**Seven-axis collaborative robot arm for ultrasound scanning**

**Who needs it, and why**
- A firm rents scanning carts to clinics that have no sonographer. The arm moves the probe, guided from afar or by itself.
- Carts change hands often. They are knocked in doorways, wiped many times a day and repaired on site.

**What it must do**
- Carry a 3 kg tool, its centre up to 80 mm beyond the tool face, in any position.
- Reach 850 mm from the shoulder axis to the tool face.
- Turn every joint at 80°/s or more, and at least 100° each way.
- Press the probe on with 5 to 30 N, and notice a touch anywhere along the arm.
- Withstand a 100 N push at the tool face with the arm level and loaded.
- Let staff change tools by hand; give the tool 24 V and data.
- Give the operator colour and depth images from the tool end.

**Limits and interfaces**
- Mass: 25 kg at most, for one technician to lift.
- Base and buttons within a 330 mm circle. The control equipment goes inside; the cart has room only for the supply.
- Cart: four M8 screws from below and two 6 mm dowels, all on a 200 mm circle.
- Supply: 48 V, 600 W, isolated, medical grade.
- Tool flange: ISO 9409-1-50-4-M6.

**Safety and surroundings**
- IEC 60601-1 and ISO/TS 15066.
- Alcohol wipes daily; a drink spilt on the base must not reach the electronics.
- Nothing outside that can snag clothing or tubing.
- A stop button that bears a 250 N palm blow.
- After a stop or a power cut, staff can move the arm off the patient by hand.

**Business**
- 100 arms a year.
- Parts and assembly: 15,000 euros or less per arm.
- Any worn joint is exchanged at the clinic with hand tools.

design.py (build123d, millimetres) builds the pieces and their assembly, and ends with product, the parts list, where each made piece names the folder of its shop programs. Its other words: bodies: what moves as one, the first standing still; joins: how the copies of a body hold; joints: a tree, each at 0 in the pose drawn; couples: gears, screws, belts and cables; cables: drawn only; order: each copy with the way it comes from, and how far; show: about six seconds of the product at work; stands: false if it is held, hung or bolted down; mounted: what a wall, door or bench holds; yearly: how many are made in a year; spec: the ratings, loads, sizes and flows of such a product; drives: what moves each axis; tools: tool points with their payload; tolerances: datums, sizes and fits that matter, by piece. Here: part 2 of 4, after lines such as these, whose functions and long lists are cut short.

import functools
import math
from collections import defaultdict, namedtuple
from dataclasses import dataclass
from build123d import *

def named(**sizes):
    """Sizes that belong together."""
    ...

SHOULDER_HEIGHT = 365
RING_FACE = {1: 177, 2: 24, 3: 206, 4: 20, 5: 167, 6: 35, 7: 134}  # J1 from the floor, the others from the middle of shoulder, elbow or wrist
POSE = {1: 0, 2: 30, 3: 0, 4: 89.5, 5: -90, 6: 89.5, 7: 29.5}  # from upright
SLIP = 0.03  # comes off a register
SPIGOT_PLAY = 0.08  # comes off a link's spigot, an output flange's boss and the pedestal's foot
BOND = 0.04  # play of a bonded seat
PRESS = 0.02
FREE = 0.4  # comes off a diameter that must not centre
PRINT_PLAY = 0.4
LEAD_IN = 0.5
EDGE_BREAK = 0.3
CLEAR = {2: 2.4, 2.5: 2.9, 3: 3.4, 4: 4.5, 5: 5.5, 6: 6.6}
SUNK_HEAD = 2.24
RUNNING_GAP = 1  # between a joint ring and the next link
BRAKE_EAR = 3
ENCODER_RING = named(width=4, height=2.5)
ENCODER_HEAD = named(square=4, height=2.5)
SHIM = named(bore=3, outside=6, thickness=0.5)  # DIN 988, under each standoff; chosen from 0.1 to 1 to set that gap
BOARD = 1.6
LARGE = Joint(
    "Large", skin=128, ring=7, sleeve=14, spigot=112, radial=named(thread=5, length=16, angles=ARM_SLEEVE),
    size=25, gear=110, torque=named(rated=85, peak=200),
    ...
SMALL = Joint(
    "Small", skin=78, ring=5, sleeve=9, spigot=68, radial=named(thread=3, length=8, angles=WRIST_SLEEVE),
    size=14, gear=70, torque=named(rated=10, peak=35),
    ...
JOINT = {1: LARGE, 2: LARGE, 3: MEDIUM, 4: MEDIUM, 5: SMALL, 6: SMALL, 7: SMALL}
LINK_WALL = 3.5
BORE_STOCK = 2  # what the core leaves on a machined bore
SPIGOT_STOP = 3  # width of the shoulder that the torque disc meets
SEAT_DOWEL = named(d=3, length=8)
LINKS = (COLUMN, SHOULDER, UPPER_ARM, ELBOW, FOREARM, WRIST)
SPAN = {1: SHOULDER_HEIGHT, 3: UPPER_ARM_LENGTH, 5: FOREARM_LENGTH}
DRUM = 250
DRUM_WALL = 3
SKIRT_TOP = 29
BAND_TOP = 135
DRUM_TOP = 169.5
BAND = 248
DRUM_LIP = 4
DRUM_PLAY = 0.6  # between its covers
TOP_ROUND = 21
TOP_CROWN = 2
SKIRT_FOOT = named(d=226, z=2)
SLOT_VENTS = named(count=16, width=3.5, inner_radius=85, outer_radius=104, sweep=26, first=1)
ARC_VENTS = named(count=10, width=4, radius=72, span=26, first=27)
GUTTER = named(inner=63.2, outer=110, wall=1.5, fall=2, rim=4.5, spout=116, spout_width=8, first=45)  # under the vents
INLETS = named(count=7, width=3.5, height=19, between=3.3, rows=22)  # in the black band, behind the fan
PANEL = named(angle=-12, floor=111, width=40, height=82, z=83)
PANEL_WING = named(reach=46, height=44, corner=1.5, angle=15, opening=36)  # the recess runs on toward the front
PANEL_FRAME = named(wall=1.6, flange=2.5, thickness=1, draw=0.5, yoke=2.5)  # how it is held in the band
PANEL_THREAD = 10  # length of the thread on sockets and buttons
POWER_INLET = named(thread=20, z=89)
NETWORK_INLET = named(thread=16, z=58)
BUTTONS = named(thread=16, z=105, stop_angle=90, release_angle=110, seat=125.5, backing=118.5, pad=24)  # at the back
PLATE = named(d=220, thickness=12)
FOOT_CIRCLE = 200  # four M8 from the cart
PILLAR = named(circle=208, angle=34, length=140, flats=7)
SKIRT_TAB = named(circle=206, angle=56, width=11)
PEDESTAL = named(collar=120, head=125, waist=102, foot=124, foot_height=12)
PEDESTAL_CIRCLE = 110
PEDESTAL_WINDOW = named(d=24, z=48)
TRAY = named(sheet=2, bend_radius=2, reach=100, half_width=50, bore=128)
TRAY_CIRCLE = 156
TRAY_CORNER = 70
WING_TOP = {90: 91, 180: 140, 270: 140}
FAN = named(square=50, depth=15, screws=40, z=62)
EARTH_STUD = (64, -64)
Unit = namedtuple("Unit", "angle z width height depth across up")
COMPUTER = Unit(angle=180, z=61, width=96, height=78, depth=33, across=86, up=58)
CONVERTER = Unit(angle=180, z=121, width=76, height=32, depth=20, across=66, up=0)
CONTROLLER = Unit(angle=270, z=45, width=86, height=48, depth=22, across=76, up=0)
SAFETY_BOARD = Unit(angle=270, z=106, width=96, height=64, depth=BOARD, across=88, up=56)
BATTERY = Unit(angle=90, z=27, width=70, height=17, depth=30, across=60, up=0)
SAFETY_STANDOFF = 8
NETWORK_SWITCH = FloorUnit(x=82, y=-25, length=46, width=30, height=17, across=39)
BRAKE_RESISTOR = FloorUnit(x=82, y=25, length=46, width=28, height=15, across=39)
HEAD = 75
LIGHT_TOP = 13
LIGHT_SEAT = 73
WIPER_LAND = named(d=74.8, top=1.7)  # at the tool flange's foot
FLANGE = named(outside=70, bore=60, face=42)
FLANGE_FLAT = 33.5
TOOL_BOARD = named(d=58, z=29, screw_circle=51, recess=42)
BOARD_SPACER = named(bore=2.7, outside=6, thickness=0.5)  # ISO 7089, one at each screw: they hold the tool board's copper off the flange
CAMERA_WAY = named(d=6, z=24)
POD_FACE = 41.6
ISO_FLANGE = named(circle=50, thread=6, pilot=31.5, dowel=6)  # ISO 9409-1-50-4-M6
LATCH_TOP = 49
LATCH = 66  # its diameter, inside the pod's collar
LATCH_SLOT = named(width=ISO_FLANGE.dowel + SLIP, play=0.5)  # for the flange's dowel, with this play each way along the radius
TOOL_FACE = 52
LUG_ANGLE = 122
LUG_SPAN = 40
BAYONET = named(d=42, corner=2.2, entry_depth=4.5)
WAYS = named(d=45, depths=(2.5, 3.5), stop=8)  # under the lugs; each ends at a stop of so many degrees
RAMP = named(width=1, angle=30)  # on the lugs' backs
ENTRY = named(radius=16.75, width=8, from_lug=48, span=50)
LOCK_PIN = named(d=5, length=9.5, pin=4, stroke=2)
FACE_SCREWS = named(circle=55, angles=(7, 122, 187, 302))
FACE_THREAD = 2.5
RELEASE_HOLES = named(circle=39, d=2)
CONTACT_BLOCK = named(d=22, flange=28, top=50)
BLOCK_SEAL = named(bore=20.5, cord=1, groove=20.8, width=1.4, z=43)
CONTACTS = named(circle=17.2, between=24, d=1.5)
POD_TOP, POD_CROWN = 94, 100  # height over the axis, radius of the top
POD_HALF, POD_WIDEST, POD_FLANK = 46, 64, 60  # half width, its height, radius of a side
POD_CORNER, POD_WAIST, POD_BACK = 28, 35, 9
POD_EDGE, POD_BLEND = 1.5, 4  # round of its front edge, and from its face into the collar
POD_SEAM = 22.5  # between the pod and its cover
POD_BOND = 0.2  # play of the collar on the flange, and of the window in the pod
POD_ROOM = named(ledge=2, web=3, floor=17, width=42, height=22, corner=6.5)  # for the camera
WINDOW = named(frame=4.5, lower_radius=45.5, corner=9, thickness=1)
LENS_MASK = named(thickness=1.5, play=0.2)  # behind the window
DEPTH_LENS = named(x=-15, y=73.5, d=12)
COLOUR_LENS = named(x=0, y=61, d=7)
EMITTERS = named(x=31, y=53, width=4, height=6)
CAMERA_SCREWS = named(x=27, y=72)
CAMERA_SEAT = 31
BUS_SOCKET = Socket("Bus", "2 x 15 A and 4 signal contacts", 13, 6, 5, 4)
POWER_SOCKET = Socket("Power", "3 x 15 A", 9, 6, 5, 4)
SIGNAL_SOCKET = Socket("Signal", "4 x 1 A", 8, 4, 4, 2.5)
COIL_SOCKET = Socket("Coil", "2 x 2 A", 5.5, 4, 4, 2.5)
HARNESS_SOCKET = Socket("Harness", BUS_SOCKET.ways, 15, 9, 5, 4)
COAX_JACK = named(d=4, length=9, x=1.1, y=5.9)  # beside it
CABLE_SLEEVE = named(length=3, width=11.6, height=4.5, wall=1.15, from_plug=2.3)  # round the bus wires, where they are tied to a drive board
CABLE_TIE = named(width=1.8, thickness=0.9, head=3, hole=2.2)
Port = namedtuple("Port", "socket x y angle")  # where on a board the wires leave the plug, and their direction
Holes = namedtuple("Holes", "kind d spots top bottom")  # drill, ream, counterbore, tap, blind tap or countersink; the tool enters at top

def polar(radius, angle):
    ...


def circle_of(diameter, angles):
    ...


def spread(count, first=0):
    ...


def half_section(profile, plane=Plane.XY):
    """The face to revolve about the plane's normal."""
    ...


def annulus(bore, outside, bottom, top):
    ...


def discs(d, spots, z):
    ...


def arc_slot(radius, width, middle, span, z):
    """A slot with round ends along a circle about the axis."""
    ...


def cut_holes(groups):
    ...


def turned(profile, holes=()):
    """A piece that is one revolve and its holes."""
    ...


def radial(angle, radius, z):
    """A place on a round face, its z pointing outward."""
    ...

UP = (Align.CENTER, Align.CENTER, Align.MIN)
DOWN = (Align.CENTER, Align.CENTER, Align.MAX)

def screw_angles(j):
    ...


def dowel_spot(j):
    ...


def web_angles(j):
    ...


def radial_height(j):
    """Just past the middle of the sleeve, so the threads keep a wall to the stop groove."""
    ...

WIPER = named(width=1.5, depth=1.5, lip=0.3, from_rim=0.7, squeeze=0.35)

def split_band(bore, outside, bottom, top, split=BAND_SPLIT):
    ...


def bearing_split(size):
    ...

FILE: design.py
def make_output_encoder_ring(j):
    """Its collar lies against the inner ring of the cable tube's bearing."""
    outer, top, collar = 2 * j.rear.output_track + ENCODER_RING.width, j.track + ENCODER_RING.height, bearing_split(j.tube_bearing)
    return turned([(j.tube, j.track), (outer, j.track), (outer, top), (collar, top), (collar, j.hub_bottom), (j.tube, j.hub_bottom, EDGE_BREAK)])


def make_encoder_head():
    with BuildPart() as head:
        Box(ENCODER_HEAD.square, ENCODER_HEAD.square, ENCODER_HEAD.height, align=UP)
    return head.part


def make_coax_jack():
    d, length = COAX_JACK[:2]
    return turned([(0, 0), (d, 0, EDGE_BREAK), (d, length), (2.4, length, 0.2), (2.4, length - 3), (0, length - 3)])


def make_coax_plug():
    length, out = COAX_JACK.length, HARNESS_SOCKET.plug
    return turned([(0, length - 2.8), (2.35, length - 2.8, 0.2), (2.35, length), (2.8, length), (2.8, length + out, EDGE_BREAK), (0, length + out)])


def make_cable_sleeve():
    length, width, height, wall, _ = CABLE_SLEEVE
    with BuildPart() as sleeve:
        with BuildSketch(Plane.YZ), Locations((0, height / 2)):
            RectangleRounded(width, height, 0.5)
            SlotOverall(width - 2 * wall, height - 2 * wall, mode=Mode.SUBTRACT)
        extrude(amount=length / 2, both=True)
    return sleeve.part


def make_cable_tie():
    """Drawn tight round the sleeve and the board, and cut off at its head."""
    (width, thickness, head, _), across, top = CABLE_TIE, CABLE_SLEEVE.width, CABLE_SLEEVE.height
    with BuildPart() as tie:
        with BuildSketch(Plane.YZ), Locations((0, (top - BOARD) / 2)):
            RectangleRounded(across + 2 * thickness, top + BOARD + 2 * thickness, thickness)
            Rectangle(across, top + BOARD, mode=Mode.SUBTRACT)
        extrude(amount=width / 2, both=True)
        with Locations((0, 0, top)):
            Box(head, head, head, align=UP)
    return tie.part


def make_shim():
    return turned(annulus(*SHIM[:2], 0, SHIM.thickness))


def post_length(j):
    return j.floor_bottom - BRAKE_EAR - SHIM.thickness - j.board


GAUGE = 0.6
GAUGE_SOCKET = named(depth=3, width=5, height=2.8, plug=1.5)


def gauge_tongue(j, play):
    """The nose of the gauge plug; one corner is cut off as its key."""
    x, y = GAUGE_SOCKET.depth / 2 - 0.6 + play, GAUGE_SOCKET.width / 2 - 0.6 + play
    with BuildSketch(Plane((j.disc_rim / 2, 0, j.disc_top + GAUGE + GAUGE_SOCKET.height))) as sketch:
        Polygon((-x, -y), (x, -y), (x, y - 0.6), (x - 0.6, y), (-x, y), align=None)
    return sketch.sketch


def make_gauge_ring(j):
    """A flexible circuit with its converter and a socket. Its gauges lie on both flanks of every second web, half way down, where a tilting load strains nothing."""
    length, middle, first = (j.disc_rim - j.output_circle) / 2, (j.disc_rim + j.output_circle) / 4, web_angles(j)[1]
    with BuildPart() as ring:
        with BuildSketch(Plane.XY.offset(j.disc_top)):
            Circle(j.disc_rim / 2 + 2)
            Circle(j.disc_rim / 2, mode=Mode.SUBTRACT)
            with PolarLocations(middle + 0.3, j.count // 2, first):
                Rectangle(length + 0.6, j.web + GAUGE)
        extrude(amount=GAUGE)
        with BuildSketch(Plane.XY.offset(j.disc_top)):
            with PolarLocations(j.output_circle / 2 + 1.5, j.count // 2, first), GridLocations(0, j.web + GAUGE / 2, 1, 2):
                Rectangle(3, GAUGE / 2)
        extrude(amount=0.7 * (j.flange_top - j.disc_top))
        with Locations(Location((*polar(j.disc_rim / 2, 0), j.disc_top + GAUGE))):
            Box(*GAUGE_SOCKET[:3], align=UP)
        extrude(gauge_tongue(j, 0.05), 2.2, (0, 0, -1), mode=Mode.SUBTRACT)
    return ring.part


def make_gauge_plug(j):
    depth, width, height, out = GAUGE_SOCKET
    with BuildPart() as plug:
        with Locations((j.disc_rim / 2, 0, j.disc_top + GAUGE + height)):
            Box(depth - 0.4, width - 0.4, out, align=UP)
        extrude(gauge_tongue(j, 0), 2, (0, 0, -1))
    return plug.part


def make_wiper(j):
    """A thin lip leans outward, so what is wiped into the gap presses it onto the end of the next link; the torque disc hardly feels it. It is drawn free."""
    inner, outer, tip, top = j.wiper - WIPER.width, j.wiper + WIPER.width, j.neck - 2 * WIPER.from_rim, RUNNING_GAP + WIPER.squeeze
    slope = math.atan2(top, (tip - inner) / 2)
    under = [(inner + 2 * WIPER.lip / math.sin(slope), 0), (tip + 2 * WIPER.lip * math.sin(slope), top - WIPER.lip * math.cos(slope))]
    return turned([(inner, -WIPER.depth), (outer, -WIPER.depth), (outer, 0), *under, (tip, top), (inner, 0)])


# ---- Links ----
def joint_plane(link):
    """Where the next joint lies in a link; its x points to the side from which the cables come."""
    face = RING_FACE[link.number + 1]
    if link.number % 2:
        return Plane((0, -face, 0), x_dir=(0, 0, -1), z_dir=(0, -1, 0))
    return Plane((0, 0, face), x_dir=(0, 1, 0), z_dir=(0, 0, 1))


def disc_turn(number):
    """A pitch joint has two stop pins, one to each side; a roll joint has only the first."""
    return JOINT[number].stop.angle * (number % 2)


def disc_plane(link):
    """Where the torque disc that turns a link lies in it."""
    face = RING_FACE[link.number]
    if link.number % 2:
        return Plane((0, 0, face - SPAN[link.number]), x_dir=(*polar(1, disc_turn(link.number) - 90), 0), z_dir=(0, 0, 1))
    return Plane((0, face, 0), x_dir=(0, 0, -1), z_dir=(0, 1, 0))


def cage(link):
    """All rows of a link's cage: two round ones at each ring, and the named ones between."""
    driver, driven = JOINT[link.number], JOINT[link.number + 1]
    ends = [(disc_plane(link).offset(driver.disc_top).origin, driver.skin), (joint_plane(link).offset(-driven.ring).origin, driven.skin)]
    (roll, roll_skin), (pitch, pitch_skin) = ends if link.number % 2 else ends[::-1]
    way, swell = 1 if link.number % 2 else -1, 3 / (4 + math.sqrt(2))  # an octagon of this radius for each mm of diameter draws a circle
    turns = [polar(swell, angle) for angle in range(-90, 91, 45)]
    roll_row = lambda lead: [roll + Vector(x * roll_skin, y * roll_skin, way * lead) for x, y in turns]
    pitch_row = lambda lead: [pitch + Vector(x * pitch_skin, lead, way * y * pitch_skin) for x, y in turns]
    return [roll_row(0), roll_row(link.leads[0]), *[[Vector(*point) for point in row] for row in link.rows], pitch_row(link.leads[1]), pitch_row(0)]


def blend(points, knots, t):
    """The point at t of the cubic B-spline with these control points."""
    first = min(max(k for k, knot in enumerate(knots) if knot <= t), len(points) - 1) - 3
    near = list(points[first:first + 4])
    for level in (1, 2, 3):
        for k in range(3, level - 1, -1):
            low, high = knots[first + k], knots[first + k + 4 - level]
            near[k] = near[k - 1] + (near[k] - near[k - 1]) * ((t - low) / (high - low))
    return near[3]


@functools.cache
def link_sections(link, between=5, across=12, nudge=0.0001):
    """Points on one flank of the skin with their inward normals, section by section."""
    rows = cage(link)
    spans, mirrored = len(rows) - 3, lambda p: Vector(-p.X, p.Y, p.Z)
    knots = [0] * 3 + list(range(spans + 1)) + [spans] * 3
    strands = list(zip(*[[mirrored(row[1]), *row, mirrored(row[3])] for row in rows]))
    sections = []
    for step in range(spans * between + 1):
        along = step / between
        here, behind, ahead = ([blend(strand, knots, t) for strand in strands] for t in (along, max(along - nudge, 0), min(along + nudge, spans)))
        on = lambda row, t: blend(row, range(-3, 8), min(max(t, 0), 4))
        section = []
        for t in (4 * k / across for k in range(across + 1)):
            round_way = on(here, t + nudge) - on(here, t - nudge) if 0 < t < 4 else Vector(1 - t / 2, 0, 0)
            section.append((on(here, t), (on(ahead, t) - on(behind, t)).normalized().cross(round_way.normalized()).normalized() * (1 if link.number % 2 else -1)))
        sections.append(section)
    return sections


@functools.cache
def link_body(link, wall=0):
    """The solid within a link's skin, or with a wall the room inside it: one flank is lofted, the other mirrors it."""
    outlines, last = [], len(link_sections(link)) - 1
    for k, section in enumerate(link_sections(link)):
        points = [point + inward * wall for point, inward in section]
        if k in (0, last):  # the ends stay flat
            points = [Vector(p.X, p.Y, section[0][0].Z) if k == 0 else Vector(p.X, section[0][0].Y, p.Z) for p in points]
        ways = [(points[1].X, 0, 0), (-points[-2].X, 0, 0)]
        outlines.append(Edge.make_spline(points, ways, parameters=list(range(len(points))), scale=False))
    flank = Shell.make_loft([Wire([edge]) for edge in outlines]).face()
    ends = [Face(Wire([edge, edge.mirror(Plane.YZ)])) for edge in (outlines[0], outlines[-1])]
    return Solid(Shell([flank, flank.mirror(Plane.YZ), *ends]))


SEAT_THREAD = 7.5  # depth of the tapped holes under a joint


def seat_bore(j):
    return j.housing + 2


def collar_ends(link):
    """How far into the link the thick collars reach, at the sleeve and at the seat."""
    return JOINT[link.number].disc_top + 6, JOINT[link.number + 1].seat - SEAT_THREAD - 4


def sleeve_profile(j):
    """What is bored out for the torque disc."""
    return [(0, 0), (j.spigot + 2 * LEAD_IN, 0), (j.spigot + 2 * LEAD_IN, RUNNING_GAP), (j.spigot, RUNNING_GAP + LEAD_IN), (j.spigot, j.disc_top), (0, j.disc_top)]


def seat_profile(j, depth):
    """What is faced off and bored out for a joint."""
    return [(0, 0), (j.skin + 4, 0), (j.skin + 4, j.mouth), (j.gear + 2 * LEAD_IN, j.mouth), (j.gear, j.mouth - LEAD_IN), (j.gear, j.seat), (seat_bore(j), j.seat), (seat_bore(j), depth), (0, depth)]


def seat_holes(j):
    return [Holes("blind tap", j.thread, circle_of(j.fixed_circle, screw_angles(j)), j.seat, j.seat - SEAT_THREAD),
            Holes("ream", SEAT_DOWEL.d - PRESS / 2, [dowel_spot(j)], j.seat, j.seat - SEAT_DOWEL.length + 2.5)]


def radial_places(j, diameter):
    """The tops of the countersunk screws in a sleeve, a little under its round face."""
    return [radial(angle, diameter / 2 - 0.08 * j.radial.thread, radial_height(j)) for angle in j.radial.angles]


def radial_hole_profile(j):
    head, clear = SUNK_HEAD * j.radial.thread, CLEAR[j.radial.thread]
    return [(0, 0.5), (head + 1, 0.5), (clear, (clear - head) / 2), (clear, -7.5), (0, -7.5)]


@functools.cache
def link_core(link):
    """The room that the sand core leaves: a wall's thickness inside the skin, drawn in to a collar at each end"""
    # The core maker rubs its edges round
    driver, driven = JOINT[link.number], JOINT[link.number + 1]
    sleeve_end, seat_end = collar_ends(link)
    sleeve_bore, cored_seat = driver.spigot - 2 * SPIGOT_STOP, seat_bore(driven) - 2 * BORE_STOCK
    with BuildPart() as core:
        add(link_body(link, LINK_WALL))
        revolve(half_section([(sleeve_bore, 0), (driver.skin - 2, 0), (driver.skin - 2, sleeve_end + 4), (sleeve_bore, sleeve_end)], disc_plane(link)), Axis(disc_plane(link).location), mode=Mode.SUBTRACT)
        revolve(half_section([(cored_seat, 0), (driven.skin - 2, 0), (driven.skin - 2, seat_end - 6), (cored_seat, seat_end)], joint_plane(link)), Axis(joint_plane(link).location), mode=Mode.SUBTRACT)
        revolve(half_section(annulus(0, sleeve_bore, 0, driver.disc_top + 1), disc_plane(link)), Axis(disc_plane(link).location))
        revolve(half_section(annulus(0, cored_seat, driven.race_top - 1, 0), joint_plane(link)), Axis(joint_plane(link).location))
    return core.part


def make_link(link):
    """A hollow casting with a sleeve at one end and the seat of a joint at the other."""
    driver, driven, disc, joint = JOINT[link.number], JOINT[link.number + 1], disc_plane(link), joint_plane(link)
    screw_hole = turned(radial_hole_profile(driver))
    seat_taps = turned(annulus(0, driven.gear, driven.seat - 12, driven.seat)) - turned(annulus(0, driven.gear, driven.seat - 12, driven.seat), seat_holes(driven))
    with BuildPart() as casting:
        add(link_body(link))
        revolve(half_section(annulus(0, driver.neck, RUNNING_GAP, driver.disc_top + 0.5), disc), Axis(disc.location))
        add(link_core(link), mode=Mode.SUBTRACT)
        revolve(half_section(sleeve_profile(driver), disc), Axis(disc.location), mode=Mode.SUBTRACT)
        revolve(half_section(seat_profile(driven, collar_ends(link)[1] - 4), joint), Axis(joint.location), mode=Mode.SUBTRACT)
        with Locations(*[disc.location * place for place in radial_places(driver, driver.neck)]):
            add(screw_hole, mode=Mode.SUBTRACT)
        with Locations(joint):
            add(seat_taps, mode=Mode.SUBTRACT)
    return casting.part


# ---- Drum ----
def four(first):
    return spread(4, first)


def unit_screws(unit):
    """Across and up on a wing."""
    return [(y * unit.across / 2, unit.z + z * unit.up / 2) for y in (-1, 1) for z in ((-1, 1) if unit.up else (0,))]


def floor_screws(unit):
    return [(unit.x, unit.y + way * unit.across / 2) for way in (-1, 1)]


def wing_holes(angle):
    """Diameter, across and up of each hole in a wing."""
    holes = [(4.2 if unit is SAFETY_BOARD else CLEAR[3], *spot) for unit in (COMPUTER, CONVERTER, CONTROLLER, BATTERY, SAFETY_BOARD) if unit.angle == angle for spot in unit_screws(unit)]
    if angle == FAN_UNIT.angle:
        holes += [(FAN.square - 4, 0, FAN.z), *[(CLEAR[3], *spot) for spot in unit_screws(FAN_UNIT)]]
    return holes


FAN_UNIT = Unit(90, FAN.z, FAN.square, FAN.square, FAN.depth, FAN.screws, FAN.screws)


def on_wing(angle, y, z, depth=0):
    """A place that lies so far inside a wing's outer face, its z pointing outward and its y up."""
    return Rot(0, 0, angle) * Plane((TRAY.reach - depth, y, z), x_dir=(0, 1, 0), z_dir=(1, 0, 0)).location


def base_plate_profile():
    return [(0, 0), (PLATE.d, 0, LEAD_IN), (PLATE.d, PLATE.thickness, LEAD_IN), (PEDESTAL.foot, PLATE.thickness, EDGE_BREAK), (PEDESTAL.foot, PEDESTAL_FLOOR), (seat_bore(LARGE), PEDESTAL_FLOOR), (seat_bore(LARGE), PLATE_WEB), (0, PLATE_WEB)]


PEDESTAL_FLOOR, PLATE_WEB = PLATE.thickness - 2, 4


def base_plate_holes():
    top, feet, pillars = PLATE.thickness, circle_of(PEDESTAL_CIRCLE, spread(8, 22.5)), circle_of(PILLAR.circle, four(PILLAR.angle))
    return [Holes("tap", 8, circle_of(FOOT_CIRCLE, four(45)), 0, top), Holes("ream", 6, circle_of(FOOT_CIRCLE, (0, 180)), 0, top),
            Holes("drill", CLEAR[6], feet, 0, PEDESTAL_FLOOR), Holes("counterbore", 11, feet, 0, 6.5),
            Holes("drill", CLEAR[4], pillars, 0, top), Holes("counterbore", 8, pillars, 0, 4.5),
            Holes("tap", 4, circle_of(SKIRT_TAB.circle, four(SKIRT_TAB.angle)) + circle_of(TRAY_CIRCLE, four(45)) + [EARTH_STUD], 0, top),
            Holes("tap", 3, floor_screws(NETWORK_SWITCH) + floor_screws(BRAKE_RESISTOR), 0, top)]


def make_base_plate():
    """It is bolted to the cart from below; a recess centres the pedestal"""
    with BuildPart() as plate:
        revolve(half_section(base_plate_profile()), Axis.Z)
        cut_holes(base_plate_holes())
    return plate.part


def pedestal_profile():
    j, (collar, head, waist, foot, height), face = LARGE, PEDESTAL, RING_FACE[1]
    ledge = DRUM_TOP - DRUM_WALL - DRUM_PLAY  # carries the drum top when someone leans on it
    shoulder, bottom = face + j.seat - SEAT_THREAD - 4, PEDESTAL_FLOOR + height
    return [(seat_bore(j), PEDESTAL_FLOOR, LEAD_IN), (foot - SPIGOT_PLAY, PEDESTAL_FLOOR, LEAD_IN), (foot - SPIGOT_PLAY, bottom + 2), (waist, bottom + 2 + (foot - waist) / 2), (waist, shoulder - (head - waist) / 2), (head, shoulder),
            (head, ledge, EDGE_BREAK), (collar, ledge), (collar, face + j.mouth, LEAD_IN), (j.gear, face + j.mouth, LEAD_IN), (j.gear, face + j.seat), (seat_bore(j), face + j.seat, EDGE_BREAK)]


def pedestal_holes():
    """The first joint's x points to -y."""
    seat = [Holes(kind, d, [(y, -x) for x, y in spots], top + RING_FACE[1], bottom + RING_FACE[1]) for kind, d, spots, top, bottom in seat_holes(LARGE)]
    return [*seat, Holes("blind tap", 6, circle_of(PEDESTAL_CIRCLE, spread(8, 22.5)), PEDESTAL_FLOOR, PEDESTAL_FLOOR + 10.5)]


def make_pedestal():
    """Carries the first joint; cables and cooling air pass through its windows"""
    with BuildPart() as pedestal:
        revolve(half_section(pedestal_profile()), Axis.Z)
        cut_holes(pedestal_holes())
        with Locations(*[radial(angle, 0, PEDESTAL_WINDOW.z) for angle in four(0)]):
            Cylinder(PEDESTAL_WINDOW.d / 2, PEDESTAL.foot, align=UP, mode=Mode.SUBTRACT)
    return pedestal.part


def tray_outline(reaches):
    """The floor with an arm on each side, out to these distances at 0, 90, 180 and 270 degrees."""
    half, points = TRAY.half_width, []
    for angle, reach in zip(four(0), reaches):
        points += [Vector(x, y).rotate(Axis.Z, angle) for x, y in ((TRAY_CORNER, -half), (reach, -half), (reach, half), (TRAY_CORNER, half))]
    return [(round(p.X, 3), round(p.Y, 3)) for p in points]


def tray_floor_holes():
    return [(TRAY.bore, 0, 0), *[(CLEAR[4], *spot) for spot in circle_of(TRAY_CIRCLE, four(45))], *[(CLEAR[3], *spot) for spot in floor_screws(NETWORK_SWITCH) + floor_screws(BRAKE_RESISTOR)]]


def make_electronics_tray():
    """A floor round the pedestal with three wings"""
    (sheet, radius, reach, half, _), floor = TRAY, PLATE.thickness
    flat = reach - sheet - radius
    with BuildPart() as tray:
        with BuildSketch(Plane.XY.offset(floor)):
            Polygon(*tray_outline((reach, flat, flat, flat)), align=None)
            for d, x, y in tray_floor_holes():
                with Locations((x, y)):
                    Circle(d / 2, mode=Mode.SUBTRACT)
        extrude(amount=sheet)
        for angle, top in WING_TOP.items():
            with BuildSketch(Plane(origin=(0, 0, 0), x_dir=(*polar(1, angle), 0), z_dir=(*polar(1, angle - 90), 0))):
                with BuildLine():
                    bend = floor + sheet + radius
                    RadiusArc((flat, floor), (reach, bend), -(radius + sheet))
                    Polyline((reach, bend), (reach, top), (reach - sheet, top), (reach - sheet, bend))
                    RadiusArc((reach - sheet, bend), (flat, floor + sheet), radius)
                    Line((flat, floor + sheet), (flat, floor))
                make_face()
            extrude(amount=half, both=True)
            for d, y, z in wing_holes(angle):
                with Locations(on_wing(angle, y, z)):
                    Cylinder(d / 2, sheet, align=DOWN, mode=Mode.SUBTRACT)
    return tray.part


LIP_RADIUS = BAND / 2 - DRUM_WALL - DRUM_PLAY  # of the lips that centre the black band
BAND_KEY = named(angle=150, width=8)


def make_skirt():
    outer, foot, bore, bottom = DRUM / 2, SKIRT_FOOT.d / 2, PLATE.d / 2 + PRINT_PLAY, SKIRT_FOOT.z
    with BuildPart() as skirt:
        with BuildSketch(Plane.XZ):
            with BuildLine():
                Polyline((outer, SKIRT_TOP), (LIP_RADIUS, SKIRT_TOP), (LIP_RADIUS, SKIRT_TOP + DRUM_LIP), (LIP_RADIUS - 2, SKIRT_TOP + DRUM_LIP), (LIP_RADIUS - 2, SKIRT_TOP - 2), (outer - DRUM_WALL, SKIRT_TOP - 5))
                RadiusArc((outer - DRUM_WALL, SKIRT_TOP - 5), (bore, bottom + DRUM_WALL + 1), 26)
                Polyline((bore, bottom + DRUM_WALL + 1), (bore, bottom), (foot - 2, bottom))
                RadiusArc((foot - 2, bottom), (outer, SKIRT_TOP), -31)
            make_face()
        revolve(axis=Axis.Z)
        with BuildSketch(Plane.XY.offset(PLATE.thickness)):  # tabs on the base plate
            with PolarLocations(SKIRT_TAB.circle / 2 + 5, 4, SKIRT_TAB.angle):
                RectangleRounded(SKIRT_TAB.width + 10, SKIRT_TAB.width, 2)
            with PolarLocations(SKIRT_TAB.circle / 2, 4, SKIRT_TAB.angle):
                Circle(CLEAR[4] / 2, mode=Mode.SUBTRACT)
        extrude(amount=DRUM_WALL)
        with Locations(radial(BAND_KEY.angle, LIP_RADIUS - 1, SKIRT_TOP)):  # keeps the band from turning
            Box(DRUM_LIP - DRUM_PLAY, BAND_KEY.width, 2 * DRUM_WALL - 2, align=(Align.MIN, Align.CENTER, Align.MIN))
        cut_holes([Holes("drill", 4, circle_of(2 * bore + 1, four(GUTTER.first)), PLATE.thickness, bottom)])  # drains under the gutter's spouts
    return skirt.part


BAND_SEAM = 0.4
SEAM_STRAP = named(thickness=6.5, span=16, bottom=36, top=128, screw_angle=4, screw_heights=(50, 114))


def seam_screws():
    """Angle and height of each."""
    return [(BAND_KEY.angle + side * SEAM_STRAP.screw_angle, z) for side in (-1, 1) for z in SEAM_STRAP.screw_heights]


def band_openings():
    """Angle and height of the middle, height, width and corner radius of each: socket panel and its wing, buttons, air inlets, seam screws."""
    (angle, _, width, height, middle), frame, hole = PANEL, PANEL_FRAME.wall + PRINT_PLAY, BUTTONS.thread + FREE
    return [(angle, middle, height + 2 * frame, width + 2 * frame, 12 + frame), (angle - PANEL_WING.angle, middle, PANEL_WING.height + 2 * frame, PANEL_WING.opening, PANEL_WING.corner + frame),
            *[(turn, BUTTONS.z, hole, hole, hole / 2) for turn in (BUTTONS.stop_angle, BUTTONS.release_angle)],
            *[(FAN_UNIT.angle + INLETS.between * (k - INLETS.count // 2), FAN.z + row * INLETS.rows / 2, INLETS.height, INLETS.width, 1.2) for k in range(INLETS.count) for row in (-1, 1)],
            *[(angle, z, CLEAR[3], CLEAR[3], CLEAR[3] / 2) for angle, z in seam_screws()]]


def opening_outline(opening, radius, rim=0):
    angle, middle, height, width, corner = opening
    with BuildSketch(Plane(radial(angle, radius, middle))) as sketch:
        if 2 * corner < width:
            RectangleRounded(height + 2 * rim, width + 2 * rim, corner + rim)
        else:
            Circle(corner + rim)
    return sketch.sketch


def make_black_band():
    """A strip rolled to a ring round the lips of skirt and top. With the seam at its back unscrewed it springs open, and bares the electronics"""
    with BuildPart() as band:
        revolve(half_section(annulus(BAND - 2 * DRUM_WALL, BAND, SKIRT_TOP, BAND_TOP - DRUM_PLAY)), Axis.Z)
        for opening in band_openings():
            extrude(opening_outline(opening, BAND / 2), -10, mode=Mode.SUBTRACT)
        with Locations(radial(BAND_KEY.angle, BAND / 2, SKIRT_TOP)):
            Box(2 * BAND_TOP, BAND_SEAM, 10, mode=Mode.SUBTRACT)
            Box(2 * DRUM_LIP, BAND_KEY.width + 2 * DRUM_PLAY, 10, mode=Mode.SUBTRACT)
    return band.part


def make_seam_strap():
    """Closes the black band from inside"""
    outside = BAND - 2 * DRUM_WALL
    start = Plane(origin=(0, 0, 0), x_dir=(*polar(1, BAND_KEY.angle - SEAM_STRAP.span / 2), 0), z_dir=(0, 0, 1))
    with BuildPart() as strap:
        revolve(half_section(annulus(outside - 2 * SEAM_STRAP.thickness, outside, SEAM_STRAP.bottom, SEAM_STRAP.top), start), Axis.Z, SEAM_STRAP.span)
        with Locations(*[radial(angle, BAND / 2, z) for angle, z in seam_screws()]):
            Cylinder(SEAM_INSERT.thread / 2 + 0.5, 2 * SEAM_STRAP.thickness, align=DOWN, mode=Mode.SUBTRACT)
    return strap.part


PANEL_GRIP = DRUM_WALL + PANEL_FRAME.draw + PANEL_FRAME.yoke


def cut_inlet_holes():
    for d, z in (POWER_INLET, NETWORK_INLET):
        with Locations(radial(PANEL.angle, PANEL.floor, z)):
            Cylinder((d + PRINT_PLAY) / 2, PANEL_GRIP, align=DOWN, mode=Mode.SUBTRACT)


def panel_outline(radius, rim=0):
    """The recess and its wing, with the cup's wall and play round them."""
    (reach, height, corner, *_), grown = PANEL_WING, PANEL_FRAME.wall + PRINT_PLAY + rim
    with BuildSketch(Plane(radial(PANEL.angle, radius, PANEL.z))) as wing:
        RectangleRounded(height + 2 * grown, reach + grown, corner + grown, align=(Align.CENTER, Align.MIN))
    return opening_outline(band_openings()[0], radius, rim) + wing.sketch


def make_socket_panel():
    """A cup that goes into the black band from outside; its flange takes the push of a plug."""
    back = PANEL.floor - DRUM_WALL
    with BuildPart() as panel:
        extrude(panel_outline(back, PANEL_FRAME.flange), 20)
        Cylinder(BAND / 2, BAND_TOP, align=UP, mode=Mode.SUBTRACT)
        extrude(panel_outline(back, -PRINT_PLAY), 20)
        extrude(panel_outline(PANEL.floor, -PRINT_PLAY - PANEL_FRAME.wall), 20, mode=Mode.SUBTRACT)
        Cylinder(BAND / 2 + PANEL_FRAME.thickness, BAND_TOP, align=UP, mode=Mode.INTERSECT)
        cut_inlet_holes()
    return panel.part


def make_panel_yoke():
    """The sockets' nuts draw it against the inside of the band, which is so clamped between it and the panel's flange"""
    back = PANEL.floor - PANEL_GRIP
    with BuildPart() as yoke:
        extrude(panel_outline(back, PANEL_FRAME.flange), 20)
        extrude(panel_outline(back + PANEL_FRAME.yoke), 20, mode=Mode.SUBTRACT)
        Cylinder(BAND / 2 - DRUM_WALL, BAND_TOP, align=UP, mode=Mode.INTERSECT)
        cut_inlet_holes()
    return yoke.part


def button_pad(start, end, band, mode):
    """A washer on +x, flat on one side and curved to the black band on the other."""
    with BuildPart() as pad:
        with BuildSketch(Plane.YZ.offset(start)):
            Circle(BUTTONS.pad / 2)
            Circle((BUTTONS.thread + FREE) / 2, mode=Mode.SUBTRACT)
        extrude(amount=end - start)
        Cylinder(band / 2, 2 * BUTTONS.pad, rotation=(0, 0, 90), mode=mode)
    return pad.part


def make_button_seat():
    """Lies outside the band, so a blow on a button presses it on"""
    return button_pad(BUTTONS.backing, BUTTONS.seat, BAND, Mode.SUBTRACT)


def make_button_backing():
    """Lies inside the band, under a button's nut"""
    return button_pad(BUTTONS.backing, BUTTONS.seat, BAND - 2 * DRUM_WALL, Mode.INTERSECT)


PILLAR_TOP = PLATE.thickness + PILLAR.length
INSERT, SEAM_INSERT = named(thread=4, length=8), named(thread=3, length=5)


def gutter():
    """Hangs under the vents and leads a spill past the electronics, down to the skirt; the air goes over its rim"""
    inner, outer, wall, fall, rim, spout, width, first = GUTTER
    floor, roof = PILLAR_TOP, DRUM_TOP - DRUM_WALL + 1
    with BuildPart() as trough:
        with BuildSketch(Plane.XZ):
            Polygon((inner, floor + fall), (PILLAR.circle / 2 - 6, floor), (outer, floor), (outer, floor + rim), (outer - wall, floor + rim), (outer - wall, floor + wall),
                    (PILLAR.circle / 2 - 6, floor + wall), (inner + wall, floor + fall + wall), (inner + wall, roof), (inner, roof), align=None)
        revolve(axis=Axis.Z)
        with Locations((0, 0, floor)), PolarLocations(outer - wall, 4, first):
            Box(spout - outer + wall, width, rim, align=(Align.MIN, Align.CENTER, Align.MIN))
        with Locations((0, 0, floor + wall)), PolarLocations(outer - 2 * wall, 4, first):
            Box(spout, width - 2 * wall, rim, align=(Align.MIN, Align.CENTER, Align.MIN), mode=Mode.SUBTRACT)
    return trough.part


def make_drum_top():
    outer, bore = DRUM / 2, PEDESTAL.collar / 2 + PRINT_PLAY

    def dome(inset, bottom):
        with BuildSketch(Plane.XZ) as sketch:
            Polygon((0, bottom), (outer - inset, bottom), (outer - inset - 1, DRUM_TOP - TOP_CROWN - inset), (LARGE.skin / 2, DRUM_TOP - inset), (0, DRUM_TOP - inset), align=None)
            fillet(sketch.vertices().sort_by_distance((outer, DRUM_TOP))[0], TOP_ROUND - inset)
        return sketch.sketch

    with BuildPart() as top:
        revolve(dome(0, BAND_TOP), Axis.Z)
        revolve(dome(DRUM_WALL, BAND_TOP), Axis.Z, mode=Mode.SUBTRACT)
        Cylinder(bore, DRUM_TOP, align=UP, mode=Mode.SUBTRACT)
        lip = 2 * LIP_RADIUS
        revolve(half_section([(lip - 4, BAND_TOP - DRUM_LIP), (lip, BAND_TOP - DRUM_LIP, LEAD_IN), (lip, BAND_TOP), (DRUM - 4, BAND_TOP), (DRUM - 4, BAND_TOP + 5), (lip - 4, BAND_TOP + 2)]), Axis.Z)
        count, width, inner, far, sweep, first = SLOT_VENTS
        with BuildSketch(Plane.XY.offset(DRUM_TOP)):
            for angle in spread(count, first):
                start, end = Vector(polar(inner, angle - sweep)), Vector(polar(far, angle))
                SlotCenterPoint((start + end) / 2, end, width)
        extrude(amount=-10, mode=Mode.SUBTRACT)
        count, width, radius, span, first = ARC_VENTS
        for angle in spread(count, first):
            extrude(arc_slot(radius, width, angle, span, DRUM_TOP - 10), 10, mode=Mode.SUBTRACT)
        add(gutter())
        pillars = circle_of(PILLAR.circle, four(PILLAR.angle))
        extrude(discs(11, pillars, PILLAR_TOP), DRUM_TOP - TOP_CROWN - 1.5 - PILLAR_TOP)  # bosses
        cut_holes([Holes("drill", INSERT.thread + 1, pillars, PILLAR_TOP, PILLAR_TOP + INSERT.length + 1.5)])
    return top.part


def make_insert(size):
    return turned(annulus(size.thread, size.thread + 1, -size.length, 0))


def make_earth_lug():
    """A ring terminal with its barrel bent up."""
    with BuildPart() as lug:
        with BuildSketch():
            Circle(4.25)
            Rectangle(LUG_BARREL.x, LUG_BARREL.d - 0.6, align=(Align.MIN, Align.CENTER))
            Circle(2.15, mode=Mode.SUBTRACT)
        extrude(amount=LUG_BARREL.sheet)
        extrude(discs(LUG_BARREL.d, [(LUG_BARREL.x, 0)], 0), LUG_BARREL.height)
    return lug.part


LUG_BARREL = named(sheet=0.8, x=7.5, d=3.6, height=8)


def make_clinch_standoff():
    return turned(annulus(3, 4.2, 0, SAFETY_STANDOFF))


def unit_taps(unit):
    return Holes("tap", 3, [(y, z - unit.z) for y, z in unit_screws(unit)], 0, -6)


def make_wing_unit(unit):
    """A cased unit with cooling ribs; it hangs on its face at z = 0"""
    with BuildPart() as case:
        with BuildSketch():
            RectangleRounded(unit.width, unit.height, 2)
        extrude(amount=-unit.depth)
        with Locations((0, 0, -unit.depth)), GridLocations(6, 0, int(unit.width // 6) - 4, 1):
            Box(3.5, unit.height, unit.depth / 3, align=UP, mode=Mode.SUBTRACT)
        cut_holes([unit_taps(unit)])
    return case.part


def make_fan():
    """Frame and rotor as one"""
    size, depth = FAN[:2]
    with BuildPart() as fan:
        with BuildSketch():
            RectangleRounded(size, size, 4)
            Circle(size / 2 - 2, mode=Mode.SUBTRACT)
            Circle(size / 5)
        extrude(amount=-depth)
        with Locations(*[Location((0, 0, -depth / 2), (0, 0, angle)) * Pos(size / 3, 0, 0) * Rot(35, 0, 0) for angle in spread(7)]):
            Box(size / 3.4, size / 4.5, 0.8)
        cut_holes([unit_taps(FAN_UNIT)])
    return fan.part


FILTER = 3


def make_fan_filter():
    with BuildPart() as frame:
        with BuildSketch():
            RectangleRounded(FAN.square, FAN.square, 4)
            with GridLocations(FAN.screws, FAN.screws, 2, 2):
                Circle(CLEAR[3] / 2, mode=Mode.SUBTRACT)
            with GridLocations(8, 8, 4, 4):
                Rectangle(6.8, 6.8, mode=Mode.SUBTRACT)
        extrude(amount=FILTER)
    return frame.part


DUCT_WALL = 2


def make_air_duct():
    """Lies on the filter, z = 0, and reaches to the inlets of the black band, so the fan draws only outside air"""
    inside, axis = FAN.square, -TRAY.reach - FILTER
    with BuildPart() as duct:
        with BuildSketch():
            RectangleRounded(inside + 2 * DUCT_WALL, inside + 2 * DUCT_WALL, 4)
        extrude(amount=BAND / 2 + axis)
        with BuildSketch(Plane.XY.offset(DUCT_WALL)):
            RectangleRounded(inside, inside, 2)
        extrude(amount=BAND / 2 + axis, mode=Mode.SUBTRACT)
        with Locations(Location((0, 0, axis), (90, 0, 0))):
            Cylinder(LIP_RADIUS, 2 * inside, mode=Mode.INTERSECT)
        cut_holes([Holes("drill", inside - 4, [(0, 0)], 0, DUCT_WALL), Holes("drill", CLEAR[3], unit_taps(FAN_UNIT).spots, 0, DUCT_WALL)])
    return duct.part


FLOOR_FLANGE = 2


def make_floor_unit(unit):
    """A cased unit with two ears"""
    with BuildPart() as case:
        Box(unit.width, unit.length, FLOOR_FLANGE, align=UP)
        Box(unit.width, unit.across - 8, unit.height, align=UP)
        cut_holes([Holes("drill", CLEAR[3], [(0, way * unit.across / 2) for way in (-1, 1)], 0, FLOOR_FLANGE)])
    return case.part


SOCKET_DEPTH = 16


def make_panel_socket(thread, length, pins):
    """A round metal socket with a knurled locking ring; its flange lies on z = 0."""
    with BuildPart() as socket:
        revolve(half_section([(0, -SOCKET_DEPTH), (thread - 4, -SOCKET_DEPTH), (thread - 4, -PANEL_THREAD), (thread, -PANEL_THREAD), (thread, 0), (thread + 6, 0), (thread + 6, 2.5, LEAD_IN), (thread, 2.5), (thread, 4),
                              (thread + 5, 4, LEAD_IN), (thread + 5, length, 1), (thread - 3, length), (thread - 3, 5), (0, 5)]), Axis.Z)
        with BuildSketch(Plane.XY.offset(4)):
            with PolarLocations(thread / 2 + 2.8, 20):
                Circle(0.9)
        extrude(amount=length, mode=Mode.SUBTRACT)
        extrude(discs(1.5, circle_of(thread / 2.2, spread(pins)), 5), length - 7)
    return socket.part


BUTTON_DEPTH = 26


def button_body():
    thread = BUTTONS.thread
    return [(0, -BUTTON_DEPTH), (thread - 1, -BUTTON_DEPTH), (thread - 1, -PANEL_THREAD), (thread, -PANEL_THREAD), (thread, 0), (22, 0), (22, 5, 1), (13, 5)]


def make_stop_button():
    """Head, collar and contacts as one"""
    return turned([*button_body(), (13, 10), (29, 10, 1), (29, 16), (24, 19), (14, 20.5), (0, 21)])


def make_release_button():
    """Its key lies sunk in the collar, against a chance push; key and contacts as one"""
    return turned([*button_body(), (13, 3), (0, 3)])

SAFETY_PORTS = {"supply": Port(BUS_SOCKET, -42, 2, 180), "stop": Port(SIGNAL_SOCKET, -42, 17, 180), "resistor": Port(POWER_SOCKET, -42, -15, 180),
                "arm": Port(BUS_SOCKET, 0, -20, 270), "control": Port(SIGNAL_SOCKET, 24, -26, 270), "converter": Port(POWER_SOCKET, 44, 14, 0), "release": Port(POWER_SOCKET, 44, -14, 0)}


def make_safety_board():
    unit = SAFETY_BOARD
    with BuildPart() as board:
        with BuildSketch():
            Rectangle(unit.width, unit.height)
            with GridLocations(unit.across, unit.up, 2, 2):
                Circle(1.6, mode=Mode.SUBTRACT)
        extrude(amount=BOARD)
    return board.part


# ---- Tool head ----
ISO_ANGLES = four(LUG_ANGLE + 45)
ISO_DOWEL_ANGLE = LUG_ANGLE - 90
ISO_DOWEL = polar(ISO_FLANGE.circle / 2, ISO_DOWEL_ANGLE)
TOOL_BOARD_ANGLES = (LUG_ANGLE, LUG_ANGLE + 90, LUG_ANGLE + 180)
STRIP_LEAD = named(d=1.4, z=11.5, angle=270, apart=5)  # a hole for each of the light strip's two leads, so many degrees apart
LEAD_ANGLES = [STRIP_LEAD.angle + side * STRIP_LEAD.apart / 2 for side in (1, -1)]
CONTACT_SPOTS = circle_of(CONTACTS.circle, [LUG_ANGLE + side + CONTACTS.between * (k - 2.5) for side in (-90, 90) for k in range(6)])
LOCK_SPOTS = circle_of(RELEASE_HOLES.circle, (LUG_ANGLE, LUG_ANGLE + 180))
BOARD_FACE = TOOL_BOARD.z + BOARD
BOARD_LEDGE = BOARD_FACE + BOARD_SPACER.thickness
LATCH_PILOT = 6


def tool_flange_profile():
    j, (outside, bore, face), pilot = SMALL, FLANGE, ISO_FLANGE.pilot
    return [(j.spigot, RUNNING_GAP, LEAD_IN), (WIPER_LAND.d, RUNNING_GAP), WIPER_LAND, (LIGHT_SEAT, WIPER_LAND.top), (LIGHT_SEAT, LIGHT_TOP), (outside, LIGHT_TOP), (outside, face, LEAD_IN), (pilot, face, LEAD_IN), (pilot, BOARD_FACE + 2.4),
            (TOOL_BOARD.recess, BOARD_FACE + 2.4), (TOOL_BOARD.recess, BOARD_LEDGE), (bore, BOARD_LEDGE), (bore, j.disc_top + 3), (bore + 2, j.disc_top), (j.spigot, j.disc_top)]


def tool_flange_holes():
    return [Holes("tap", ISO_FLANGE.thread, circle_of(ISO_FLANGE.circle, ISO_ANGLES), FLANGE.face, BOARD_LEDGE), Holes("ream", ISO_FLANGE.dowel, [ISO_DOWEL], FLANGE.face, FLANGE.face - 7),
            Holes("blind tap", 2.5, circle_of(TOOL_BOARD.screw_circle, TOOL_BOARD_ANGLES), BOARD_LEDGE, BOARD_LEDGE + 5.5),
            Holes("drill", LOCK_PIN.d + 0.3, LOCK_SPOTS, FLANGE.face, LATCH_TOP - max(WAYS.depths) - LOCK_PIN.length - 0.5)]


def make_tool_flange():
    """It seats the latch body on the holes and pilot of ISO 9409-1-50-4-M6; a plate fitted instead needs a bore of 23 for the contact block.
    A flat keeps the camera pod from turning"""
    screw_hole = turned(radial_hole_profile(SMALL))
    with BuildPart() as flange:
        revolve(half_section(tool_flange_profile()), Axis.Z)
        with Locations((0, FLANGE_FLAT, LIGHT_TOP)):
            Box(FLANGE.outside, 5, FLANGE.face, align=(Align.CENTER, Align.MIN, Align.MIN), mode=Mode.SUBTRACT)
        cut_holes(tool_flange_holes())
        with Locations(*[Rot(0, 0, 90 + disc_turn(7)) * place for place in radial_places(SMALL, LIGHT_SEAT)]):
            add(screw_hole, mode=Mode.SUBTRACT)
        for d, z, angle in ((*CAMERA_WAY, 90), *[(STRIP_LEAD.d, STRIP_LEAD.z, angle) for angle in LEAD_ANGLES]):
            with Locations(radial(angle, 0, z)):
                Cylinder(d / 2, LIGHT_SEAT, align=UP, mode=Mode.SUBTRACT)
    return flange.part


def make_grommet(hole, bore, wall, barb=0):
    """Its rim lies on z = 0, and its sleeve lines a hole through a wall"""
    nose = [(bore, -wall - 2), (hole - 1, -wall - 2), (hole + 2 * barb, -wall), (hole, -wall), (hole, 0)] if barb else [(bore, -wall), (hole + 0.1, -wall, EDGE_BREAK), (hole + 0.1, 0)]
    return turned([*nose, (hole + 2, 0), (hole + 2, 1), (bore, 1)])


def make_lead_bush():
    """Guards a lead of the light strip in the wall of the tool flange"""
    return turned(annulus(0.9, STRIP_LEAD.d, (FLANGE.bore - LIGHT_SEAT) / 2, -0.1))


def make_board_spacer():
    return turned(annulus(*BOARD_SPACER[:2], 0, BOARD_SPACER.thickness))


STRIP_OUTSIDE = 74.8


def make_light_strip():
    return split_band(LIGHT_SEAT + BOND, STRIP_OUTSIDE, 2, LIGHT_TOP - 0.5, 3)


def make_light_ring():
    return split_band(STRIP_OUTSIDE + 0.1, SMALL.skin, RUNNING_GAP, LIGHT_TOP - 0.2, 2)


def pod_outline(inset=0):
    """The pod without the head: a crown and two flanks with round corners."""
    with BuildSketch() as sketch:
        with Locations((0, POD_TOP - POD_CROWN)):
            Circle(POD_CROWN - inset)
        for side in (-1, 1):
            with Locations((side * (POD_FLANK - POD_HALF), POD_WIDEST)):
                Circle(POD_FLANK - inset, mode=Mode.INTERSECT)
        fillet([v for v in sketch.vertices() if v.Y > POD_WIDEST + 5 and abs(v.X) > 10], POD_CORNER - inset)
    return sketch.sketch


def window_outline(inset=0):
    frame, lower, corner, _ = WINDOW
    with BuildSketch() as sketch:
        add(pod_outline(frame + inset))
        Circle(lower + inset, mode=Mode.SUBTRACT)
        fillet(sketch.vertices().sort_by(Axis.Y)[:2], corner - inset)
    return sketch.sketch


def head_outline(inset=0):
    """The pod and its waist, which runs out just inside the collar's skin."""
    with BuildSketch() as sketch:
        add(pod_outline(inset))
        Circle(HEAD / 2 - 0.5 - inset)
        fillet([v for v in sketch.vertices() if 5 < v.Y < HEAD / 2 and abs(v.X) > 10], POD_WAIST + inset)
    return sketch.sketch


def collar_bore():
    with BuildSketch() as sketch:
        Circle((FLANGE.outside + POD_BOND) / 2)
        with Locations((0, FLANGE_FLAT + POD_BOND / 2)):
            Rectangle(HEAD, 5, align=(Align.CENTER, Align.MIN), mode=Mode.SUBTRACT)
        fillet([v for v in sketch.vertices() if v.Y > FLANGE_FLAT], POD_ROOM.corner)
    return sketch.sketch


def camera_opening():
    with BuildSketch() as sketch:
        with Locations((0, CAMERA_SCREWS.y)):
            RectangleRounded(POD_ROOM.width, POD_ROOM.height, POD_ROOM.corner)
    return sketch.sketch


COLLAR_TOP = LATCH_TOP - 0.2
POD_WEB = CAMERA_SEAT - POD_ROOM.web
WINDOW_SEAT = POD_FACE - WINDOW.thickness - LENS_MASK.thickness
POD_RUN_OUT = HEAD / 2 + POD_BLEND + POD_EDGE + 2  # radius at which the round of the front edge ends


def camera_taps():
    return Holes("tap", 2, [(side * CAMERA_SCREWS.x, CAMERA_SCREWS.y) for side in (-1, 1)], CAMERA_SEAT, POD_WEB)


def make_camera_pod():
    """A collar that is bonded round the tool flange, and the camera's room above it. The camera lies on a web, which takes its heat to the skin and the flange."""
    outline, room = head_outline(), window_outline(POD_ROOM.ledge)
    with BuildPart(mode=Mode.PRIVATE) as blend:
        with BuildSketch(Plane.XZ) as section:
            Polygon((0, POD_SEAM), (POD_RUN_OUT, POD_SEAM), (POD_RUN_OUT, POD_FACE), (HEAD / 2, POD_FACE), (HEAD / 2, COLLAR_TOP), (0, COLLAR_TOP), align=None)
            fillet(section.vertices().sort_by_distance((HEAD / 2, POD_FACE))[0], POD_BLEND)
        revolve(axis=Axis.Z)
        extrude(outline, COLLAR_TOP, (0, 0, 1), mode=Mode.INTERSECT)
    with BuildPart() as pod:
        extrude(Pos(0, 0, POD_SEAM) * outline, POD_FACE - POD_SEAM, (0, 0, 1))
        fillet(pod.edges().group_by(Axis.Z)[-1], POD_EDGE)
        add(blend.part)
        revolve(half_section(annulus(0, HEAD, LIGHT_TOP, COLLAR_TOP)), Axis.Z)
        extrude(collar_bore(), COLLAR_TOP, (0, 0, 1), mode=Mode.SUBTRACT)
        extrude(Pos(0, 0, POD_FACE) * window_outline(-POD_BOND), POD_FACE - WINDOW_SEAT, (0, 0, -1), mode=Mode.SUBTRACT)
        extrude(Pos(0, 0, CAMERA_SEAT) * room, POD_FACE - CAMERA_SEAT, (0, 0, 1), mode=Mode.SUBTRACT)
        extrude(room, POD_WEB, (0, 0, 1), mode=Mode.SUBTRACT)
        extrude(camera_opening(), CAMERA_SEAT, (0, 0, 1), mode=Mode.SUBTRACT)
        Box(CAMERA_WAY.d, CAMERA_SCREWS.y, POD_WEB, align=(Align.CENTER, Align.MIN, Align.MIN), mode=Mode.SUBTRACT)  # way for the coax
        cut_holes([camera_taps()])
    return pod.part


def make_pod_cover():
    """The pod's round back; a lip centres it in the camera's room."""
    lip, tips = POD_ROOM.ledge + PRINT_PLAY / 2, 18
    with BuildPart() as cover:
        extrude(Pos(0, 0, LIGHT_TOP) * head_outline(), POD_SEAM - LIGHT_TOP, (0, 0, 1))
        fillet(cover.edges().group_by(Axis.Z)[0], POD_BACK)
        Cylinder((HEAD + PRINT_PLAY) / 2, POD_SEAM, align=UP, mode=Mode.SUBTRACT)
        with Locations((0, tips)):
            Box(2 * HEAD, HEAD, POD_SEAM, align=(Align.CENTER, Align.MAX, Align.MIN), mode=Mode.SUBTRACT)
        extrude(Pos(0, 0, POD_SEAM) * window_outline(lip), 2, (0, 0, 1))
        extrude(Pos(0, 0, POD_ROOM.floor) * window_outline(lip + 1.5), POD_FACE, (0, 0, 1), mode=Mode.SUBTRACT)
        with Locations((0, 0, POD_SEAM)):
            Box(CAMERA_WAY.d, CAMERA_SCREWS.y, POD_FACE, align=(Align.CENTER, Align.MIN, Align.MIN), mode=Mode.SUBTRACT)
    return cover.part


def lens_outlines(play, z):
    with BuildSketch(Plane.XY.offset(z)) as sketch:
        for x, y, d in (DEPTH_LENS, COLOUR_LENS):
            with Locations((x, y)):
                Circle(d / 2 + play)
        with Locations((0, EMITTERS.y)), GridLocations(2 * EMITTERS.x, 0, 2, 1):
            RectangleRounded(EMITTERS.width + 2 * play, EMITTERS.height + 2 * play, 1 + play)
    return sketch.sketch


def make_camera_window():
    """One clear pane closes the pod, flush with its face."""
    with BuildPart() as window:
        extrude(window_outline(), WINDOW.thickness, (0, 0, 1))
    return window.part


def make_lens_mask():
    """Black sheet that backs the pane, and keeps the emitters' light out of the lenses."""
    with BuildPart() as mask:
        extrude(window_outline(), LENS_MASK.thickness, (0, 0, 1))
        extrude(lens_outlines(LENS_MASK.play, 0), LENS_MASK.thickness, (0, 0, 1), mode=Mode.SUBTRACT)
    return mask.part


CAMERA_PLATE = 2.5
LENS_TOP = POD_FACE - WINDOW.thickness - 1.4


def make_camera():
    with BuildPart() as camera:
        with BuildSketch(Plane.XY.offset(CAMERA_SEAT)):
            add(window_outline(3))
            with Locations((0, CAMERA_SCREWS.y)), GridLocations(2 * CAMERA_SCREWS.x, 0, 2, 1):
                Circle(1.2, mode=Mode.SUBTRACT)
        extrude(amount=CAMERA_PLATE, dir=(0, 0, 1))
        extrude(lens_outlines(0, CAMERA_SEAT), LENS_TOP - CAMERA_SEAT, (0, 0, 1))
        with Locations((0, CAMERA_SCREWS.y, CAMERA_SEAT)):
            Box(36, 16, 9, align=DOWN)
    return camera.part


def make_lens(d):
    return turned([(0, 0), (d, 0), (d, 0.6), (d / 2, 1), (0, 1.1)])


def make_emitter_glass():
    with BuildPart() as glass:
        with BuildSketch():
            RectangleRounded(*EMITTERS[2:], 1)
        extrude(amount=1)
    return glass.part


def latch_body_profile():
    pilot, face, bore = ISO_FLANGE.pilot - SLIP, FLANGE.face, CONTACT_BLOCK.d + FREE
    return [(bore, face - LATCH_PILOT, LEAD_IN), (pilot, face - LATCH_PILOT, LEAD_IN), (pilot, face), (LATCH, face, EDGE_BREAK), (LATCH, LATCH_TOP, EDGE_BREAK), (bore, LATCH_TOP)]


LOW_HEAD = 4  # DIN 7984 M6


def latch_body_holes():
    bolts, face = circle_of(ISO_FLANGE.circle, ISO_ANGLES), FLANGE.face
    return [Holes("drill", CLEAR[6], bolts, LATCH_TOP, face), Holes("counterbore", 10.5, bolts, LATCH_TOP, LATCH_TOP - LOW_HEAD - 0.2),
            Holes("tap", FACE_THREAD, circle_of(*FACE_SCREWS), LATCH_TOP, face), Holes("ream", LOCK_PIN.d, LOCK_SPOTS, LATCH_TOP, face)]


def latch_slot():
    """The pilot centres the latch body; the dowel, in a radial slot, only keeps it from turning."""
    with BuildSketch() as sketch:
        with Locations(ISO_DOWEL):
            SlotCenterToCenter(2 * LATCH_SLOT.play, LATCH_SLOT.width, rotation=ISO_DOWEL_ANGLE)
    return sketch.sketch


def latch_entries():
    radius, width, turn, span = ENTRY
    return [(radius, width, LUG_ANGLE + turn + side, span - math.degrees(width / radius)) for side in (0, 180)]


def latch_ways():
    """The angles at which each way begins, at its stop, and ends, at the back of the other's; and its depth."""
    return [(LUG_ANGLE + side - LUG_SPAN / 2 + WAYS.stop, LUG_ANGLE + side + 180 - LUG_SPAN / 2, depth) for side, depth in zip((0, 180), WAYS.depths)]


def way_outline(start, end):
    with BuildSketch() as sketch:
        Polygon((0, 0), *circle_of(4 * WAYS.d, (start, (start + end) / 2, end)), align=None)
        Circle(WAYS.d / 2, mode=Mode.INTERSECT)
        Circle(CONTACT_BLOCK.d / 2 - BAYONET.corner, mode=Mode.SUBTRACT)
        fillet([v for v in sketch.vertices() if abs(v.Y) > 0.1], BAYONET.corner)
    return sketch.sketch


def make_latch_body():
    """A tool's two sprung tabs, 37.4 across, go into the entries and turn clockwise, over a ramp, under the lugs of the face plate and up to the stops.
    One tab is thicker and passes only the deeper way, so a tool goes on one way round. The lock pins then rise into scallops in the tabs' rims.
    To let go, a loose collar on the tool pushes two pins of 1.5 through the holes in the lugs. They pass outside the tabs,
    and hold the lock pins down while the tool turns in its collar."""
    with BuildPart() as latch:
        revolve(half_section(latch_body_profile()), Axis.Z)
        for start, end, depth in latch_ways():
            extrude(Pos(0, 0, LATCH_TOP) * way_outline(start, end), depth, (0, 0, -1), mode=Mode.SUBTRACT)
        for entry in latch_entries():
            extrude(arc_slot(*entry, LATCH_TOP - BAYONET.entry_depth), BAYONET.entry_depth, mode=Mode.SUBTRACT)
        cut_holes(latch_body_holes())
        extrude(Pos(0, 0, LATCH_TOP) * latch_slot(), LATCH_TOP - FLANGE.face, (0, 0, -1), mode=Mode.SUBTRACT)
    return latch.part


def make_low_screw(length):
    with BuildPart() as screw:
        revolve(half_section([(0, -length), (6, -length, 0.6), (6, 0), (10, 0), (10, LOW_HEAD, 0.6), (0, LOW_HEAD)]), Axis.Z)
        with BuildSketch(Plane.XY.offset(LOW_HEAD)):
            RegularPolygon(2, 6, major_radius=False)
        extrude(amount=-3, mode=Mode.SUBTRACT)
    return screw.part


def make_lock_pin():
    """Body and pin as one, with the pin out"""
    d, length, pin, stroke = LOCK_PIN
    return turned([(0, -length), (d - BOND, -length, EDGE_BREAK), (d - BOND, 0), (pin, 0), (pin, stroke, EDGE_BREAK), (0, stroke)])


def face_plate_profile():
    return [(CONTACT_BLOCK.d + FREE, LATCH_TOP), (HEAD, LATCH_TOP), (HEAD, TOOL_FACE, 0.8), (CONTACT_BLOCK.d + FREE, TOOL_FACE)]


def face_plate_holes():
    screws = circle_of(*FACE_SCREWS)
    return [Holes("drill", CLEAR[FACE_THREAD], screws, TOOL_FACE, LATCH_TOP), Holes("countersink", SUNK_HEAD * FACE_THREAD, screws, TOOL_FACE, LATCH_TOP),
            Holes("drill", RELEASE_HOLES.d, circle_of(RELEASE_HOLES.circle, (LUG_ANGLE, LUG_ANGLE + 180)), TOOL_FACE, LATCH_TOP)]


def bayonet_opening():
    """Two windows between the lugs."""
    with BuildSketch() as sketch:
        Circle(BAYONET.d / 2)
        for side in (0, 180):
            Polygon((0, 0), polar(BAYONET.d, LUG_ANGLE + side - LUG_SPAN / 2), polar(BAYONET.d, LUG_ANGLE + side + LUG_SPAN / 2), align=None, mode=Mode.SUBTRACT)
        Circle((CONTACT_BLOCK.d + FREE) / 2)
        fillet([v for v in sketch.vertices() if math.hypot(v.X, v.Y) > BAYONET.d / 2 - 0.1], BAYONET.corner)
    return sketch.sketch


def make_face_plate():
    with BuildPart() as plate:
        revolve(half_section(face_plate_profile()), Axis.Z)
        extrude(Pos(0, 0, LATCH_TOP) * bayonet_opening(), TOOL_FACE - LATCH_TOP, (0, 0, 1), mode=Mode.SUBTRACT)
        back = plate.faces().sort_by(Axis.Z)[0]
        chamfer(back.inner_wires()[0].edges(), RAMP.width, angle=RAMP.angle, reference=back)
        cut_holes(face_plate_holes())
    return plate.part


def contact_block_profile():
    d, flange, top = CONTACT_BLOCK
    shoulder = FLANGE.face - LATCH_PILOT - 0.2
    return [(0, BOARD_FACE), (flange, BOARD_FACE, EDGE_BREAK), (flange, shoulder), (d, shoulder), (d, top, LEAD_IN), (0, top)]


def contact_block_holes():
    return [Holes("drill", CONTACTS.d, CONTACT_SPOTS, CONTACT_BLOCK.top, BOARD_FACE)]


def make_contact_block():
    with BuildPart() as block:
        revolve(half_section(contact_block_profile()), Axis.Z)
        revolve(half_section(annulus(BLOCK_SEAL.groove, CONTACT_BLOCK.flange, BLOCK_SEAL.z - BLOCK_SEAL.width / 2, BLOCK_SEAL.z + BLOCK_SEAL.width / 2)), Axis.Z, mode=Mode.SUBTRACT)
        cut_holes(contact_block_holes())
    return block.part


CONTACT_TAIL = 0.8


def make_spring_contact():
    """Barrel and plunger as one"""
    d, top = CONTACTS.d + 0.09, CONTACT_BLOCK.top
    return turned([(0, TOOL_BOARD.z - 1), (CONTACT_TAIL, TOOL_BOARD.z - 1), (CONTACT_TAIL, BOARD_FACE), (d, BOARD_FACE, 0.2), (d, top), (2, top), (2, top + 0.5), (1.2, top + 1.1), (0, top + 1.3)])


# The bus plug has 7 of straight travel before the tails of the contacts
TOOL_PORTS = {"in": Port(BUS_SOCKET, *polar(15.5, 90 - LUG_ANGLE), 270 - LUG_ANGLE), "light": Port(COIL_SOCKET, *polar(21, -STRIP_LEAD.angle), -STRIP_LEAD.angle)}


def make_tool_board():
    """Its underside, z = 0, lies against the contact block."""
    flipped = lambda spots: [(x, -y) for x, y in spots]
    with BuildPart() as board:
        Cylinder(TOOL_BOARD.d / 2, BOARD, align=UP)
        cut_holes([Holes("drill", 2.7, flipped(circle_of(TOOL_BOARD.screw_circle, TOOL_BOARD_ANGLES)), 0, BOARD), Holes("drill", CONTACT_TAIL + 0.2, flipped(CONTACT_SPOTS), 0, BOARD)])
    return board.part


# ---- Putting it together ----
ALUMINIUM, HARD_ALUMINIUM, BRIGHT = "aluminium 6061-T6", "aluminium 7075-T6", "aluminium"
SHAFT_STEEL, WHITE = "stainless steel 420", "gloss white paint"
OVER = Rot(180, 0, 0)
BODY = ("base", "column", "shoulder", "upper arm", "elbow", "forearm", "wrist", "tool head")
AXIS = {1: "J1 base", 2: "J2 shoulder", 3: "J3 upper arm", 4: "J4 elbow", 5: "J5 forearm", 6: "J6 wrist", 7: "J7 tool"}
copies, pieces, bodies = defaultdict(list), {}, defaultdict(list)
joins, joints, couples, drives, order, cables = [], [], [], [], [], []
shape = functools.cache(lambda make, *sizes: make(*sizes))


def link_frames():
    frame, links, seats = Pos(0, 0, SHOULDER_HEIGHT) * Rot(0, 0, POSE[1]), {}, {1: Pos(0, 0, RING_FACE[1]) * Rot(0, 0, -90)}
    for link in LINKS:
        n = link.number
        if n % 2 == 0:
            frame = frame * Rot(0, POSE[n], 0)
        elif n > 1:
            frame = frame * Rot(0, 0, POSE[n]) * Pos(0, 0, SPAN[n])
        links[n] = frame if n % 2 else frame * Rot(0, 0, 180)
        seats[n + 1] = links[n] * joint_plane(link).location
    links[7] = seats[7] * Rot(0, 0, POSE[7] - 90)
    return links, seats


LINK_AT, JOINT_AT = link_frames()
DISC_AT = {**{link.number: LINK_AT[link.number] * disc_plane(link).location for link in LINKS}, 7: LINK_AT[7] * Rot(0, 0, 90 + disc_turn(7))}


def point(place, *at):
    return [round(v, 3) for v in (place * Pos(*at)).position]
